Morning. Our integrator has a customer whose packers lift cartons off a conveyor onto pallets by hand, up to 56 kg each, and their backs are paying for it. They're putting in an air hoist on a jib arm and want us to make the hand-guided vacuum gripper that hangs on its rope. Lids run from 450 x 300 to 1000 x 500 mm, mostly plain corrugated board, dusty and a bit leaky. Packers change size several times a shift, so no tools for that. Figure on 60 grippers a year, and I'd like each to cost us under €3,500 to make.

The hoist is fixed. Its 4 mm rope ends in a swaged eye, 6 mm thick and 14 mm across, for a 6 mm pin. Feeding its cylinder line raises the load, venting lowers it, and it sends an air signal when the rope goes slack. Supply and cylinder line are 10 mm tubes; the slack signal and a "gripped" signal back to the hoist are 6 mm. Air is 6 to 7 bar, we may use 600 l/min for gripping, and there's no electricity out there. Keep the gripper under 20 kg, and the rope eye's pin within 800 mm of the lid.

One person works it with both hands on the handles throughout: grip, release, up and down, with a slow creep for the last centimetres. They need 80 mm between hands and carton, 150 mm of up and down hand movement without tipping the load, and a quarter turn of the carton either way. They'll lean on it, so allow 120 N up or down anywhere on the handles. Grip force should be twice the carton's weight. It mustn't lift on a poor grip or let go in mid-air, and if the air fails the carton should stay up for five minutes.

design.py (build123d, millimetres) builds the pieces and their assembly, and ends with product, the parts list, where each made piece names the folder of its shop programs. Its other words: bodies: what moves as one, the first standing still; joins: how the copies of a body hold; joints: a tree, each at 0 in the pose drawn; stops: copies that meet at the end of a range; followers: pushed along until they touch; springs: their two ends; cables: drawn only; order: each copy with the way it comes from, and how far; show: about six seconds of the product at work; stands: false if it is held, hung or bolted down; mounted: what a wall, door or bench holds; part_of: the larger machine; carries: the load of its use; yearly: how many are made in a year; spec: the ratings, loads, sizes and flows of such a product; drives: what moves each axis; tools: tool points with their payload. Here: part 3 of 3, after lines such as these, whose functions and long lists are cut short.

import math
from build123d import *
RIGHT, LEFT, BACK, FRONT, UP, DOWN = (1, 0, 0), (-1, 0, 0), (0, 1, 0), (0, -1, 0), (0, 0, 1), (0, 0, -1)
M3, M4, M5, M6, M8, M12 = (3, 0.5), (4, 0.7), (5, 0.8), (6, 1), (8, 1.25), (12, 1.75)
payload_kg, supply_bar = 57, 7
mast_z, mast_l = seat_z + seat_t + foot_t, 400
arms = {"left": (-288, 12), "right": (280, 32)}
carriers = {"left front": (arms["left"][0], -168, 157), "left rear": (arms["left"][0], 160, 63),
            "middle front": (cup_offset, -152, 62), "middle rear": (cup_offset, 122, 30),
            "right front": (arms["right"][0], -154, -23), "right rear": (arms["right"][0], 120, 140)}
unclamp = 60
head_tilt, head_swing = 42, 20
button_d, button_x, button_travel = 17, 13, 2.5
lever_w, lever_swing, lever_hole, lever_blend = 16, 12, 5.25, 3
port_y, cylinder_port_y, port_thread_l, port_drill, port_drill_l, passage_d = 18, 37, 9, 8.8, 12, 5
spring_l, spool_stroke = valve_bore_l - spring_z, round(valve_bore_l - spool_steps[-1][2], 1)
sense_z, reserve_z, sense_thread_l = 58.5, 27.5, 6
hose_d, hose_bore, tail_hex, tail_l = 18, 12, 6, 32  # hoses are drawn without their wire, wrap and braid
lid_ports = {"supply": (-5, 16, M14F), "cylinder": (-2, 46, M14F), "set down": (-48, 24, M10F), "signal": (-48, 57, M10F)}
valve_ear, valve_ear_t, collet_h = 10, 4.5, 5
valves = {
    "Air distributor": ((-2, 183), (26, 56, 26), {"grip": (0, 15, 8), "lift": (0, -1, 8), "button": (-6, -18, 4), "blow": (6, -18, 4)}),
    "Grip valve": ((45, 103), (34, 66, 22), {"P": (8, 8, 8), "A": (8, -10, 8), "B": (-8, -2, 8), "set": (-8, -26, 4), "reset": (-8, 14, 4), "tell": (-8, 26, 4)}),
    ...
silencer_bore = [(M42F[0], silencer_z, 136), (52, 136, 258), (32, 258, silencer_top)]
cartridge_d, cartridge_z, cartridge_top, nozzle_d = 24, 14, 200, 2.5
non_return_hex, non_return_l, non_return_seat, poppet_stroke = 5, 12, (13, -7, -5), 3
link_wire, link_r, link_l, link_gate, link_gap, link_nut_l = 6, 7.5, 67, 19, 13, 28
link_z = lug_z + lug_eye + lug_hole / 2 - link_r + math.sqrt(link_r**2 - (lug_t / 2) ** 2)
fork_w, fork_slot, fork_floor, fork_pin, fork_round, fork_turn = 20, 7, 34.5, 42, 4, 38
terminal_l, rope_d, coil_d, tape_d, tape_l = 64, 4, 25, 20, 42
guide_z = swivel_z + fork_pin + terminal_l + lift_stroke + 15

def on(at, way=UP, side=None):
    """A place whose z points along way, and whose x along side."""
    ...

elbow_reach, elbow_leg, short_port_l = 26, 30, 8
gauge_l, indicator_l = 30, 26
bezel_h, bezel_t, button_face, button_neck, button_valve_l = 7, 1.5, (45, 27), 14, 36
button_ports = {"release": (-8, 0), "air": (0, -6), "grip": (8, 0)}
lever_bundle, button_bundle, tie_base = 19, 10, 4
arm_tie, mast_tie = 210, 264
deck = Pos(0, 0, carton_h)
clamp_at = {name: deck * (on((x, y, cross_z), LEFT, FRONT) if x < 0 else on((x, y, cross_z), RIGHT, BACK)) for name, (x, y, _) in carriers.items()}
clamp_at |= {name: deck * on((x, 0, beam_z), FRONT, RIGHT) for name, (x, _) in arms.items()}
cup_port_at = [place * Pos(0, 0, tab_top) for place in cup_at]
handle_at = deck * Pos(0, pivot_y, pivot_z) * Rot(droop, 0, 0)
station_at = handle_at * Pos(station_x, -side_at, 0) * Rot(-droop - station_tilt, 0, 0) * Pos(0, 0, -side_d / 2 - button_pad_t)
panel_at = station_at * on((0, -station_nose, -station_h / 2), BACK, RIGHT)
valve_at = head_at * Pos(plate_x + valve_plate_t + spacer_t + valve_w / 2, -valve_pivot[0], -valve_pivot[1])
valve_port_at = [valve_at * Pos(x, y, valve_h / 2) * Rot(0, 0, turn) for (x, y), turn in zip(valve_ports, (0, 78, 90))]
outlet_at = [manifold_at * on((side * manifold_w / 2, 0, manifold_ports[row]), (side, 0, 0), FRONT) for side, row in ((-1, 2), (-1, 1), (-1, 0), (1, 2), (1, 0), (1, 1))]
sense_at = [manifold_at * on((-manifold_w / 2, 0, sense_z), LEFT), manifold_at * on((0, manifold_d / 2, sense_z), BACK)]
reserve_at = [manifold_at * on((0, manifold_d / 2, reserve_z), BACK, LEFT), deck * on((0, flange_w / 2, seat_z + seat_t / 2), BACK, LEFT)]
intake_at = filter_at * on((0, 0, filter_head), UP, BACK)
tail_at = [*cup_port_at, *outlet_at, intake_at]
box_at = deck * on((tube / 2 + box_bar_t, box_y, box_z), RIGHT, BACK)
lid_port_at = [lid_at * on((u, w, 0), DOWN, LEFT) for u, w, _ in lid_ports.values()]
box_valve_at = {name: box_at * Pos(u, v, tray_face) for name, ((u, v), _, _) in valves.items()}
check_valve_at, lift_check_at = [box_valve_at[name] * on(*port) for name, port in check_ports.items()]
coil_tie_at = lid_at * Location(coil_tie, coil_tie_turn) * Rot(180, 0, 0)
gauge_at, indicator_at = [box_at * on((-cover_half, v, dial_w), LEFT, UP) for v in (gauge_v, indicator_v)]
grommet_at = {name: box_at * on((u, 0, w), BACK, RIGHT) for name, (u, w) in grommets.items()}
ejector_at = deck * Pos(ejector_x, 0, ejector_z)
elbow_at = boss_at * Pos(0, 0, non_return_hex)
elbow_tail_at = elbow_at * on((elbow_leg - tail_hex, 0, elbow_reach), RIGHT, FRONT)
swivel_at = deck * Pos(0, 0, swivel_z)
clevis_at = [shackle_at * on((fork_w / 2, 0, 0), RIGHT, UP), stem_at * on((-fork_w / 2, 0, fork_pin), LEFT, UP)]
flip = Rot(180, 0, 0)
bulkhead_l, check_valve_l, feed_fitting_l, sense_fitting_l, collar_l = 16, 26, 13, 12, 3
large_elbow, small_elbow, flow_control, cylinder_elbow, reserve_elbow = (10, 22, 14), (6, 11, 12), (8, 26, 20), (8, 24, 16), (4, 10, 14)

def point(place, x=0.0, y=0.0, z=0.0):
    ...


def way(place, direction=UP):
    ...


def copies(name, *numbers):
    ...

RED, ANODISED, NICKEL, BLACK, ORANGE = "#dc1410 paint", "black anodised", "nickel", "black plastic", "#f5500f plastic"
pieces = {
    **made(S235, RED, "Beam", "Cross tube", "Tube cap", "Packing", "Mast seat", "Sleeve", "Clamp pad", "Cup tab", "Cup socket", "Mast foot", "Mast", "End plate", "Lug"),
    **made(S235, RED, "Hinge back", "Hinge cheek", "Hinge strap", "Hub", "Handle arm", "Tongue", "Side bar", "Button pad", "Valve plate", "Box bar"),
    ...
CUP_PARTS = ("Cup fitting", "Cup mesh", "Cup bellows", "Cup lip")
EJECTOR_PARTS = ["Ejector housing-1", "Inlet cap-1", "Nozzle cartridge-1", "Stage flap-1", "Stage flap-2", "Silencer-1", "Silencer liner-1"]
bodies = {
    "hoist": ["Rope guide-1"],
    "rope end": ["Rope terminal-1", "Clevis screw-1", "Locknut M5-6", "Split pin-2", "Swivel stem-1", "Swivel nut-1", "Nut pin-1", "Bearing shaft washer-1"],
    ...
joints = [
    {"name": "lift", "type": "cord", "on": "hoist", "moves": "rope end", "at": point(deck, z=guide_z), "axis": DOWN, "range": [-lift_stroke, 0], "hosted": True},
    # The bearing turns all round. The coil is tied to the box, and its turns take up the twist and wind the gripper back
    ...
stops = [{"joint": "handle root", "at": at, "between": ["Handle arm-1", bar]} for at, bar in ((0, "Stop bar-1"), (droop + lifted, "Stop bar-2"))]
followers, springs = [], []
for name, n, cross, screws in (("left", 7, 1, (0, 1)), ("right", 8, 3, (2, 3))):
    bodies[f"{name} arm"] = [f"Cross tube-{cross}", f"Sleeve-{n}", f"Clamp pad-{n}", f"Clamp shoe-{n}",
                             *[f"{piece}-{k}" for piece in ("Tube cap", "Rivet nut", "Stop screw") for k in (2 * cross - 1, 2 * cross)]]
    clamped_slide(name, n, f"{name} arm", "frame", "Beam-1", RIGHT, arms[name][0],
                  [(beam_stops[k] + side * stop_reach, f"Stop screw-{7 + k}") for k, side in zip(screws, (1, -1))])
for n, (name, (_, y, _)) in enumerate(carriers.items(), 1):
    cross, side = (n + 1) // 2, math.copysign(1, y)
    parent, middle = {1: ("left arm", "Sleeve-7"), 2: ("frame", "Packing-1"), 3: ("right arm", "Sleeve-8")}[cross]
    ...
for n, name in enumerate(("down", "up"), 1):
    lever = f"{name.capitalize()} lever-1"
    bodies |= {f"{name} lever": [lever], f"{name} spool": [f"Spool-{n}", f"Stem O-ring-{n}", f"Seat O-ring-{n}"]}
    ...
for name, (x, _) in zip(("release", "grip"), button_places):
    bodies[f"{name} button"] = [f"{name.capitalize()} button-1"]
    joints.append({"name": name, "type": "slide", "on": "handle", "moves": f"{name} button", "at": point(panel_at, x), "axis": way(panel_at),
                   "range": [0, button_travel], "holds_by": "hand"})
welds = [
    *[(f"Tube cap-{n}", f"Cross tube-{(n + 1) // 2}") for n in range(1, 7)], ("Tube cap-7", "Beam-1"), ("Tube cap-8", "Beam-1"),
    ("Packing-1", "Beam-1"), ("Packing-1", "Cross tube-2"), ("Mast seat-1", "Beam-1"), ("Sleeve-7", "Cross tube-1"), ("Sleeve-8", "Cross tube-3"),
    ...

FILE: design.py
joins = [
    *[[a, b, "weld"] for a, b in welds],
    ["Hinge bush-1", "Hub-1", "press"], ["Hinge bush-2", "Hub-1", "press"], ["Lever pin-1", "Valve block-1", "press"],
    ["Suction filter-1", "Filter head-1", "press"],
    ["Nut pin-1", "Swivel nut-1", "press"], ["Nut pin-1", "Swivel stem-1", "press"], ["Eye pin-1", "Swivel body-1", "press"], ["Eye pin-1", "Swivel eye-1", "press"],
    # Grips are stretched on
    ["Grip-1", "Side bar-1", "press"], ["Grip-2", "Grip core-1", "press"],
    ["Coil tie-1", "Box lid-1", "tie"],
    ["Small tie mount-1", "Handle arm-1", "glue"], ["Large tie mount-1", "Handle arm-1", "glue"], ["Small tie mount-2", "Mast-1", "glue"],
    # Rivet nuts are upset from outside with a setting tool, and the sheet flows into the clinch nuts' undercut, which isn't drawn
    *[[f"Rivet nut-{n}", f"Cross tube-{(n + 1) // 2}" if n <= 6 else "Beam-1", "stake"] for n in range(1, 11)],
    *[[f"Clinch nut-{n}", "Button housing-1" if n <= 4 else "Box chassis-1", "press"] for n in range(1, 11)],
    *[[f"Grommet-{n}", "Box chassis-1", "snap"] for n in (1, 2, 3)],
    *[[f"Ejector band-{n}", other, "clamp"] for n in (1, 2) for other in ("Ejector housing-1", f"Saddle-{n}")],
    *[[f"Hose end-{n}", tail, "press"] for n, tail in enumerate((*copies("Hose tail", *range(1, 14)), "Suction elbow-1"), 1)],
    *[[f"Hose clip-{n}", f"Hose end-{n}", "clamp"] for n in range(1, 15)],
    ["Quick link-1", "Lug-1", "linked"], ["Shackle-1", "Quick link-1", "linked"], ["Rope terminal-1", "Clevis screw-1", "linked"]]

# ---------------------------------------------------------------- hoses


def hose(d, finish, start, between, end):
    """A smooth run between two ends (body, place, distance along its z), through (body, x, y, z) above the carton."""
    first, last = [[body, point(place, z=z), way(place, out)] for (body, place, z), out in ((start, UP), (end, DOWN))]
    spots = [Vector(first[1]), *[Vector(point(deck, *p)) for _, *p in between], Vector(last[1])]
    middle = [[body, list(b), list(((b - a).normalized() + (c - b).normalized()).normalized())] for (body, *_), a, b, c in zip(between, spots, spots[1:], spots[2:])]
    return {"d": d, "finish": finish, "through": [first, *middle, last]}


def vacuum_hose(start, between, end):
    """The free length of a vacuum hose between two tails (body, place)."""
    return hose(hose_d, "clear", (*start, tail_l), between, (*end, tail_l))


def box_tube(d, start, lead, end, tail, *via):
    """A tube that leaves one port straight for lead, turns at the corners (u, v, w), and meets the other straight for tail, bent at 3.2 diameters."""
    corners = [Vector(p) for p in (point(start), point(start, z=lead), *[point(box_at, *p) for p in via], point(end, z=tail), point(end))]
    ways = [(b - a).normalized() for a, b in zip(corners, corners[1:])]
    spots = [(corners[0], ways[0])]
    for corner, before, after in zip(corners[1:], ways, ways[1:]):
        back = 3.2 * d * math.tan(math.radians(before.get_angle(after)) / 2)
        spots += [(corner - before * back, before), (corner + after * back, after)]
    return {"d": d, "finish": BLACK, "through": [["frame", list(p), list(w)] for p, w in (*spots, (corners[-1], ways[-1]))]}


# Each cup's hose: points near the manifold, then points that travel with the cup
cup_hoses = {
    "left front": ([(-105, 27, 217), (-160, -5, 252)], [(-232, -58, 288), (-272, -98, 268), (-266, -148, 188)]),
    "left rear": ([(-118, 32, 190), (-202, 43, 225)], [(-272, 80, 242), (-293, 120, 216), (-259, 158, 140)]),
    "middle front": ([(-143, 29, 137), (-177, -14, 162)], [(-150, -65, 191), (-61, -100, 177), (-12, -140, 148)]),
    "middle rear": ([(113, 58, 210), (131, 118, 234)], [(78, 162, 242), (9, 146, 193)]),
    "right front": ([(108, 24, 151), (145, 14, 201), (166, -15, 259)], [(209, -54, 284), (256, -111, 256), (256, -142, 184)]),
    "right rear": ([(124, 40, 165), (184, 10, 176)], [(259, 12, 225), (289, 69, 232), (274, 121, 186)]),
}
cables = [vacuum_hose(("frame", outlet), [*[("frame", *p) for p in near], *[(f"{name} cup", *p) for p in far]], (f"{name} cup", port))
          for (name, (near, far)), outlet, port in zip(cup_hoses.items(), outlet_at, cup_port_at)]
cables.append(vacuum_hose(("frame", elbow_tail_at), [("frame", -110, 114, 387), ("frame", -44, 120, 374), ("frame", -2, 57, 320)], ("frame", intake_at)))

# Inside the control box
ports = {f"{name} {port}": box_valve_at[name] * Pos(u, v, size[2] + collet_h) for name, (_, size, holes) in valves.items() for port, (u, v, _) in holes.items()}
ports |= {name: place * flip * Pos(0, 0, bulkhead_l) for name, place in zip(lid_ports, lid_port_at)}
ports |= {"gauge": gauge_at * flip * Pos(0, 0, gauge_l), "indicator": indicator_at * flip * Pos(0, 0, indicator_l)}
ports |= {"Check valve": check_valve_at * Pos(0, 0, check_valve_l), "Lift check valve": lift_check_at * Pos(0, 0, check_valve_l)}
ports |= {f"{name} {line}": grommet_at[name] * Pos(x, y, 0) for name, line, x, y in (
    ("lever", "air", 4.5, 0), ("lever", "cylinder", -4.5, 0), ("button", "air", -2.5, -2.2), ("button", "grip", 2, 0), ("button", "release", -2.5, 2.2),
    ("ejector", "feed", -2, -4), ("ejector", "sense", 6, 2), ("ejector", "blow", -3, 5))}
box_tubes = [
    (8, "supply", 16, "Check valve", 27, (-67, 207, 15)),  # a free loop, so that each end is plugged in by itself
    (8, "Air distributor grip", 42, "Grip valve P", 24),
    (8, "Air distributor lift", 18, "Vacuum valve P", 20, (21, 200, 66)),
    (8, "Grip valve A", 32, "ejector feed", 3),
    (8, "Grip valve B", 30, "Shuttle valve X", 29),
    (8, "Vacuum valve A", 28, "Shuttle valve Y", 31),
    (8, "Lift check valve", 12, "lever air", 12),
    (8, "lever cylinder", 72, "cylinder", 13),
    (4, "Air distributor button", 11, "button air", 112),
    (4, "Air distributor blow", 14, "Blow-off valve P", 24),
    (4, "button grip", 8, "Grip valve set", 12),
    (4, "button release", 77, "Load guard P", 25),
    (4, "Load guard A", 12, "Grip valve reset", 26),
    (4, "Load guard B", 14, "Blow-off valve pilot", 31),
    (4, "set down", 7, "Load guard pilot", 17),
    (4, "Blow-off valve A", 12, "ejector blow", 25),
    (4, "ejector sense", 48, "Vacuum valve sense", 14),
    (4, "Grip valve tell", 13, "signal", 23),
    # Service loops: the cover comes off and is held beside the box with gauge and indicator working
    (4, "Vacuum valve gauge", 40, "gauge", 18, (33, 138, 75), (-28, 144, 73)),
    (4, "Vacuum valve tell", 12, "indicator", 16, (56, 118, 61), (-44, 67, 75)),
]
cables += [box_tube(d, ports[start], lead, ports[end], tail, *via) for d, start, lead, end, tail, *via in box_tubes]

# From the box to ejector, manifold, lever valve and buttons
lever_split = deck * on((60, -335, 142), (0.15, -1, -0.2), (1, 0.15, 0))
button_split = panel_at * Pos(0, 0, button_valve_l + 24)
reserve_ends = [("frame", place * on((0, 0, reserve_elbow[1]), RIGHT), reserve_elbow[2]) for place in reserve_at]
cables += [
    hose(8, BLACK, ("frame", ports["ejector feed"] * flip, 0),
         [("frame", 50, 63, 227), ("frame", -3, 78, 228), ("frame", -37, 49, 234)], ("frame", ejector_at * flip, feed_fitting_l + collar_l)),
    hose(4, BLACK, ("frame", ports["ejector sense"] * flip, 0),
         [("frame", 46, 51, 244), ("frame", -20, 56, 241), ("frame", -58, 62, 222), ("frame", -66, 56, 195)], ("frame", sense_at[0], sense_fitting_l)),
    hose(4, BLACK, ("frame", ports["ejector blow"] * flip, 0), [("frame", 62, 50, 222), ("frame", 42, 88, 202), ("frame", 14, 96, 188)], ("frame", sense_at[1], sense_fitting_l)),
    hose(4, BLACK, reserve_ends[0], [("frame", -35, 66, 140), ("frame", -36, 58, 122)], reserve_ends[1]),
    hose(lever_bundle, BLACK, ("frame", grommet_at["lever"] * flip, 0),
         [("frame", 49, -92, 205), ("handle", 40, -160, 168), ("handle", 29, -250, 172)], ("handle", lever_split * flip, 0)),
    *[hose(8, BLACK, ("handle", lever_split * Pos(x, 0, 0), 0), [], ("valve handle", place * on((0, 0, height), RIGHT), spout))
      for x, place, (_, height, spout) in ((4.5, valve_port_at[1], flow_control), (-4.5, valve_port_at[2], cylinder_elbow))],
    hose(button_bundle, BLACK, ("frame", grommet_at["button"] * flip, 0),
         [("frame", 91, -62, 223), ("frame", 91, -24, 201), ("frame", 68, 4, 221), ("frame", 22, -20, 261), ("frame", 0, -24.5, mast_tie),
          ("frame", -23, -26, 263), ("frame", -55, -50, 255), ("frame", -47, -108, 232), ("handle", -30, -162, 199),
          ("handle", -24.5, -250, 172), ("handle", -32, -292, 154), ("handle", -43, -304, 112), ("handle", -81, -296, 59), ("handle", -105, -320, 54)], ("handle", button_split, 0)),
    *[hose(4, BLACK, ("handle", panel_at * Pos(x, y, 0), button_valve_l), [], ("handle", button_split * Pos(x / 2.5, y / 2, 0) * flip, 0)) for x, y in button_ports.values()],
]

# The rope, and the braided coil that splits into four tubes at the lid
coil_start = deck * on((-10, -107, 521), (-1, 0, -0.33), BACK)
coil_turns = [(-102, -99, 492), (-154, -48, 479), (-140, 25, 492), (-57, 84, 527), (22, 76, 547),
              point(deck.inverse() * coil_tie_at, z=coil_d / 2), (138, -2, 548), (165, -58, 531), (140, -120, 511),
              (65, -180, 498), (-40, -215, 499), (-140, -203, 513), (-208, -120, 540), (-193, -20, 572), (-123, 60, 606), (-10, 120, 643), (115, 138, 683)]
coil_rise = [("rope end", 211, 85, 748), ("rope end", 169, -5, 797), ("rope end", 41, -105, 839), ("rope end", -104, -140, 891), ("rope end", -170, 0, 970),
             ("rope end", 0, 165, 1070), ("rope end", 165, 0, 1170), ("rope end", 0, -160, 1280), ("rope end", -160, 0, 1400), ("rope end", 0, 155, 1530),
             ("rope end", 150, 0, 1680), ("hoist", -80, -100, 2090)]
cables += [
    hose(rope_d, "steel", ("hoist", deck * Pos(0, 0, guide_z) * flip, 0), [], ("rope end", swivel_at, fork_pin + terminal_l)),
    hose(tape_d, BLACK, ("frame", coil_start, 0), [], ("frame", coil_start * flip, -tape_l)),
    hose(coil_d, "black rubber", ("frame", coil_start, tape_l), [*[("frame", *p) for p in coil_turns], *coil_rise], ("hoist", deck * on((45, 0, guide_z + 16), DOWN), 0)),
    *[hose(d, finish, ("frame", place * on((0, 0, height), RIGHT), spout), [("frame", *p) for p in between], ("frame", coil_start * Pos(*strand) * flip, 0))
      for place, (d, height, spout), finish, between, strand in zip(
          lid_port_at, (large_elbow, large_elbow, small_elbow, small_elbow), ("red plastic", BLACK, BLACK, BLACK),
          ([(32, -80, 554)], [(62, -76, 561), (34, -110, 547)], [(26, -106, 541)], [(60, -110, 543), (22, -113, 527)]),
          ((3, -4), (-4.5, -1.5), (5.5, 4), (-1, 6.5)))],
]

# ---------------------------------------------------------------- order of assembly


def put(names, side=None, travel=40):
    return {"put": [names] if isinstance(names, str) else names} | ({"from": side, "travel": travel} if side else {})


def group(name, *steps):
    return {"group": name, "steps": steps}


# A shoe drops into the sleeve's hole from outside and locates the pad, which is welded over it; it is masked for the coat
def carrier_weldment(n):
    outboard = LEFT if n <= 2 else RIGHT
    return group(f"carrier {n}", put(f"Cup tab-{n}"), put(f"Cup socket-{n}", DOWN), *[put(f"{piece}-{n}", outboard) for piece in ("Sleeve", "Clamp shoe", "Clamp pad")])


def arm_weldment(name, cross, n):
    return group(name, put(f"Sleeve-{n}"), put(f"Clamp shoe-{n}", FRONT), put(f"Clamp pad-{n}", FRONT), put(f"Cross tube-{cross}", DOWN),
                 put(f"Tube cap-{2 * cross - 1}", BACK), put(f"Tube cap-{2 * cross}", FRONT))


def clevis(n, pin):
    head, tip = way(clevis_at[n - 1]), way(clevis_at[n - 1], DOWN)
    return [put(pin, head), put(f"Locknut M5-{n + 4}", tip), put(f"Split pin-{n}") | {"in_place": "opened"}]


def cartridge(n):
    inner, outer = way(valve_at, BACK), way(valve_at, FRONT)
    return [group(f"spool {n}", put(f"Spool-{n}"), put(f"Seat O-ring-{n}", outer), put(f"Stem O-ring-{n}", outer)),
            group(f"cartridge {n}", put(f"Guide plug-{n}"), put(f"Outer plug O-ring-{n}", inner), put(f"Inner plug O-ring-{n}", inner), put(f"@spool {n}", inner))]


order = [
    # Weldments, coated before anything else goes on
    *[carrier_weldment(n) for n in range(1, 7)], arm_weldment("left arm", 1, 7), arm_weldment("right arm", 3, 8),
    group("frame", put("Cross tube-2"), put("Tube cap-3", BACK), put("Tube cap-4", FRONT), put("Packing-1", UP), put("Beam-1", UP),
          put("Tube cap-7", RIGHT), put("Tube cap-8", LEFT), put("Mast seat-1", UP)),
    group("mast", put("Mast-1"), put("Mast foot-1", DOWN), put("End plate-1", UP), put("Lug-1", UP), put("Foot O-ring-1", DOWN)),
    group("hinge bracket", put("Hinge back-1"), put(copies("Hinge cheek", 1, 2), FRONT)),
    group("handle arm", put("Handle arm-1"), put("Hub-1", LEFT, 50), put("Tube cap-9", way(handle_at, BACK)), put("End plate-2", way(handle_at, FRONT)),
          put("Tongue-1", way(handle_at, FRONT)), put("Hinge bush-1", LEFT), put("Hinge bush-2", RIGHT)),
    group("side bar", put("Side bar-1"), put("Side flange-1", RIGHT), put("Button pad-1", way(station_at, DOWN))),
    group("chassis", put("Box chassis-1"), put(copies("Clinch nut", 5, 6, 7), BACK), put(copies("Clinch nut", 8, 9, 10), FRONT), put(copies("Box bar", 1, 2), LEFT), put("Box lid-1", UP),
          *[put([f"{size} elbow-{n}", f"{size} release collar-{n}"], UP) for size in ("Small", "Large") for n in (1, 2)],
          put([*copies("Large bulkhead nut", 1, 2), *copies("Small bulkhead nut", 1, 2)]) | {"path": [[0, 0, -30], [100, 0, 0]]}, put(copies("Grommet", 1, 2, 3), DOWN)),
    *[group(f"saddle {n}", put(f"Nut bar-{n}"), put(f"Saddle-{n}", LEFT)) for n in (1, 2)],
    # Bench assemblies. Pipe threads, port plugs and the beam's rivet nuts take sealant
    # The guide plugs, grip core and every screw in a tapped hole take thread locker
    group("ejector", put(EJECTOR_PARTS), put(["Feed fitting-1", "Feed release collar-1"], DOWN), put("Port plug-2", FRONT),
          put(["Non-return valve-1", "Non-return poppet-1"], LEFT), put("Suction elbow-1", LEFT)),
    *cartridge(1), *cartridge(2),
    group("lever valve", put("Valve block-1"), put("Port plug-1", LEFT), put(copies("Face screw", 1, 2), way(valve_at, FRONT)),
          put(copies("Spool spring", 1, 2), way(valve_at, FRONT), 70),
          put("@cartridge 1", way(valve_at, FRONT), 70), put("@cartridge 2", way(valve_at, FRONT), 70), put(["Down lever-1", "Up lever-1"], way(valve_at, FRONT)),
          put("Lever pin-1", RIGHT, 60), put("Cylinder elbow-1", way(valve_at)), put("Flow control-1", way(valve_at), 60), put("Exhaust throttle-1", way(valve_at), 70),
          put("Grip core-1", way(valve_at, DOWN), 50), put("Grip-2", way(valve_at, DOWN), 140)),
    group("cover", put("Box cover-1"), put(["Gauge-1", "Gauge dial-1"], FRONT), put(["Indicator-1", "Indicator lens-1"], FRONT),
          put(["Gauge ring-1", "Indicator ring-1"]) | {"path": [[0, 40, 0], [-80, 0, 0]]}),
    group("swivel", put("Swivel body-1"), put(["Bearing housing washer-1", "Bearing shaft washer-1"], DOWN),
          put("Swivel stem-1", UP), put("Swivel nut-1", DOWN), put("Nut pin-1", LEFT), put("Swivel eye-1", DOWN), put("Eye pin-1", LEFT)),
    # Slides and cups
    put("@frame"), put("@left arm", LEFT, 110), put("@right arm", RIGHT, 120),
    *[put(f"@carrier {n}", FRONT if n % 2 else BACK, 260) for n in range(1, 7)],
    put(copies("Rivet nut", *range(1, 7)), DOWN), put(copies("Rivet nut", 7, 8, 9, 10), BACK),
    put(copies("Stop screw", *range(1, 7)), DOWN), put(copies("Stop screw", 7, 8, 9, 10), BACK),
    put(copies("Clamp lever", 1, 2), LEFT), put(copies("Clamp lever", 3, 4, 5, 6), RIGHT), put(copies("Clamp lever", 7, 8), FRONT),
    put(copies("Cup seal", *range(1, 7)), DOWN), *[put([f"{piece}-{n}" for piece in CUP_PARTS], DOWN) for n in range(1, 7)],
    put(copies("Hose tail", *range(1, 7)), UP, 80),
    # Mast and what it carries. The clamps round a tube are tightened to 2.5 N m (M5) and 1.5 N m (M4)
    put("Reserve elbow-2", BACK), put("@mast", UP), put(copies("Foot screw", 1, 2, 3, 4), UP),
    # The link is hooked in with its captive sleeve run back, and then screwed shut
    put("Quick link-1") | {"turn": {"at": point(deck, z=link_z + link_r), "axis": BACK, "angle": 90}, "path": [[-link_gate, 0, 0], [0, -40, 0]]},
    put("Link nut-1", UP, link_gate),
    put("@hinge bracket", FRONT), put(copies("Hinge strap", 1, 2), BACK), put(copies("Strap screw", 1, 2, 3, 4), FRONT, 140),
    group("manifold", put("Manifold-1"), put(copies("Hose tail", 7, 8, 9), LEFT), put(copies("Hose tail", 10, 11, 12), RIGHT),
          put(["Filter head-1", "Suction filter-1"], UP, 90), put("Hose tail-13", UP), put("Sense fitting-1", LEFT), put("Reserve elbow-1", BACK), put("Sense fitting-2", BACK)),
    put("@manifold", BACK), put(copies("Strap screw", 5, 6), BACK, 50),
    # The box bars' notches sit over the mast; one saddle after the other is screwed to them
    put("@chassis", RIGHT), put("@saddle 1", LEFT), put(copies("Box screw", 1, 2), RIGHT, 130), put("@saddle 2", LEFT), put(copies("Box screw", 3, 4), RIGHT, 130),
    group("valve tray", put("Valve tray-1"), put([f"{name}-1" for name in valves], RIGHT), put(copies("Valve screw", *range(1, 13)), RIGHT),
          put("Check valve-1", FRONT, 70), put("Lift check valve-1", DOWN, 90)),
    put("@valve tray", RIGHT, 90), put(copies("Tray screw", *range(1, 6)), RIGHT, 90),
    put("@ejector", LEFT), put(copies("Ejector band", 1, 2)) | {"in_place": "threaded"},
    # Handle; the pivot's locknut is tightened on the screw's shoulder, and leaves the cheeks free
    put("Stop bar-1", FRONT, 60), put("Stop bolt-1", LEFT, 75), put("Locknut M6-1", RIGHT), put("@handle arm", way(handle_at, FRONT), 100),
    put("Washer M8-1", LEFT), put("Pivot bolt-1", LEFT, 80), put("Washer M8-2", RIGHT), put("Locknut M6-3", RIGHT),
    put("Stop bar-2", FRONT, 60), put("Stop bolt-2", LEFT, 75), put("Locknut M6-2", RIGHT),
    put("@side bar", LEFT), put("Side plate-1", RIGHT), put(copies("Side bolt", 1, 2, 3, 4), LEFT, 55), put(copies("Locknut M5", 1, 2, 3, 4), RIGHT),
    group("button housing", put("Button housing-1"), put(copies("Clinch nut", 1, 2, 3, 4)) | {"path": [way(station_at, (0, 0, 10)), way(station_at, (0, 60, 0))]}),
    put("Grip-1", LEFT, 140), put("@button housing", way(station_at, DOWN), 20), put(copies("Station screw", 1, 2), way(station_at, DOWN), 55),
    put(["Button head-1", "Button bezel-1", "Release button-1", "Grip button-1"], way(station_at, FRONT)), put("Button valves-1", way(station_at, BACK), 55),
    put("Button cover-1", way(station_at, DOWN), 50), put(copies("Button cover screw", 1, 2, 3, 4), way(station_at, DOWN)),
    group("valve plate", put("Valve plate-1"), put("Head bolt-1", RIGHT)),
    put("@valve plate", RIGHT), put("Washer M8-3", LEFT), put("Locknut M8-1", LEFT),
    put("Valve spacer-1", RIGHT), put("@lever valve", RIGHT), put(copies("Washer M5", 1, 2), RIGHT), put(copies("Block screw", 1, 2), RIGHT, 90),

    # Hoses, cover and rope
    put("Small tie mount-1", LEFT), put("Large tie mount-1", RIGHT), put("Small tie mount-2", FRONT), put("Coil tie-1") | {"in_place": "tied"},
    *[put(f"{piece}-{n}", way(place), 60) for n, place in enumerate((*tail_at, elbow_tail_at), 1) for piece in ("Hose end", "Hose clip")],
    put("@cover") | {"path": [[0, 0, -9.5], [100, 0, 0]]}, put(copies("Cover screw", 1, 2, 3), FRONT), put(copies("Cover screw", 4, 5, 6), BACK),
    put("Shackle-1") | {"path": [[0, 0, -33], [0, -60, 0]]}, put("@swivel", UP), *clevis(1, "Shackle pin-1"),
    put("Rope terminal-1", UP), *clevis(2, "Clevis screw-1"), put("Rope guide-1", UP), put("Carton-1", DOWN),
]

loose, tight = [{f"{name} clamp": angle for name in clamp_at} for angle in (unclamp, 0)]
spread = {f"{name} slide": math.copysign(185, y) - y for name, (_, y, _) in carriers.items()} | {f"{name} slide": math.copysign(215, x) - x for name, (x, _) in arms.items()}
show = [{"move": move, "seconds": seconds} for move, seconds in (
    (loose | {"head nut": 360}, 0.3), ({"handle head.slide": M8[1]}, 0.1), (spread | {"handle head.turn": head_swing}, 1), ({"handle head.slide": 0}, 0.1),
    (tight | {"head nut": 0}, 0.3), ({"grip": button_travel}, 0.2), ({"grip": 0, "non-return": poppet_stroke, "up": lever_swing}, 0.2),
    ({"lift": -400}, 1.3), ({"up": 0, "swivel": 70, "handle root": 25}, 1.2), ({"down": lever_swing}, 0.2), ({"lift": 0}, 1.3),
    ({"down": 0, "release": button_travel, "handle root": 0}, 0.4), ({"release": 0, "non-return": 0}, 0.2))]

product = {
    "name": "Vacuum gripper for cartons, 56 kg",
    "yearly": 60,
    "part_of": "air hoist on a jib arm",
    "stands": False,
    "mounted": ["Rope guide-1"],
    "pieces": pieces,
    "bodies": bodies,
    "joins": joins,
    "joints": joints,
    "stops": stops,
    "drives": [],
    "followers": followers,
    "springs": springs,
    # There are no electrics. The one supply is air at 6 to 7 bar, about 420 l/min, from the hoist through the coil:
    # supply > check valve > distributor > grip valve > ejector; cups and reserve > manifold > filter > non-return valve > ejector.
    # Porous board leaks faster than any reserve on the gripper could make up: it is set down on the air in a receiver at the hoist, 25 l for 10 s.
    # Green button > sets the grip valve. Red button > load guard > resets it and opens the blow-off valve.
    # The blow-off valve has no exhaust port: at rest it shuts the manifold off from both the supply and the open air.
    # The load guard is shut at rest, and opens only on the hoist's set-down signal (rope slack): a lost line blocks release.
    # Up lever < lift check valve < shuttle valve < grip valve while empty, or vacuum valve (from -40 kPa; also the indicator) while gripping.
    # With too little vacuum the lift check valve keeps the hoist's air in, and the up lever does nothing.
    # Both levers > cylinder line > hoist. Manifold > vacuum valve > gauge.
    "cables": cables,
    "order": order,
    "show": show,
    "tools": [{"on": "Beam-1", "at": point(deck), "payload_kg": payload_kg}],
    "carries": [{"on": copies("Cup fitting", *range(1, 7)), "newtons": round(payload_kg * 9.81)}],
    "spec": {
        "grams": 17500,
        "loads": [{"joint": "handle root", "newton_metres": 80}, {"in": "Valve block-1", "bar": supply_bar}],
        "mates": [["Cup socket-1", "G3/8"], ["Manifold-1", "G3/8"], ["Ejector housing-1", "G3/4"], ["Inlet cap-1", "G1/4"], ["Valve block-1", "G1/8"]],
        "flows": [
            {"of": "air", "bar": supply_bar, "in": point(valve_port_at[1], z=-port_thread_l), "out": point(valve_port_at[2], z=-port_thread_l),
             "open": {"up": lever_swing, "up spool": spool_stroke}, "shut": {"up": 0}},
            {"of": "air", "bar": supply_bar, "in": point(valve_port_at[2], z=-port_thread_l), "out": point(valve_port_at[0], z=-port_thread_l),
             "open": {"down": lever_swing, "down spool": spool_stroke}, "shut": {"down": 0}},
            {"of": "air", "bar": supply_bar, "in": point(ejector_at, z=short_port_l), "out": point(ejector_at, z=silencer_bore[-1][1]), "bore": nozzle_d},
            {"of": "air", "in": point(elbow_at, z=1), "out": point(ejector_at, z=silencer_bore[-1][1]), "open": {"non-return": poppet_stroke}, "shut": {"non-return": 0}},
            {"of": "air", "in": point(outlet_at[2]), "out": point(intake_at)},
            {"of": "air", "in": point(deck, z=mast_z + 10), "out": point(reserve_at[1], z=-sense_thread_l)}],
    },
}
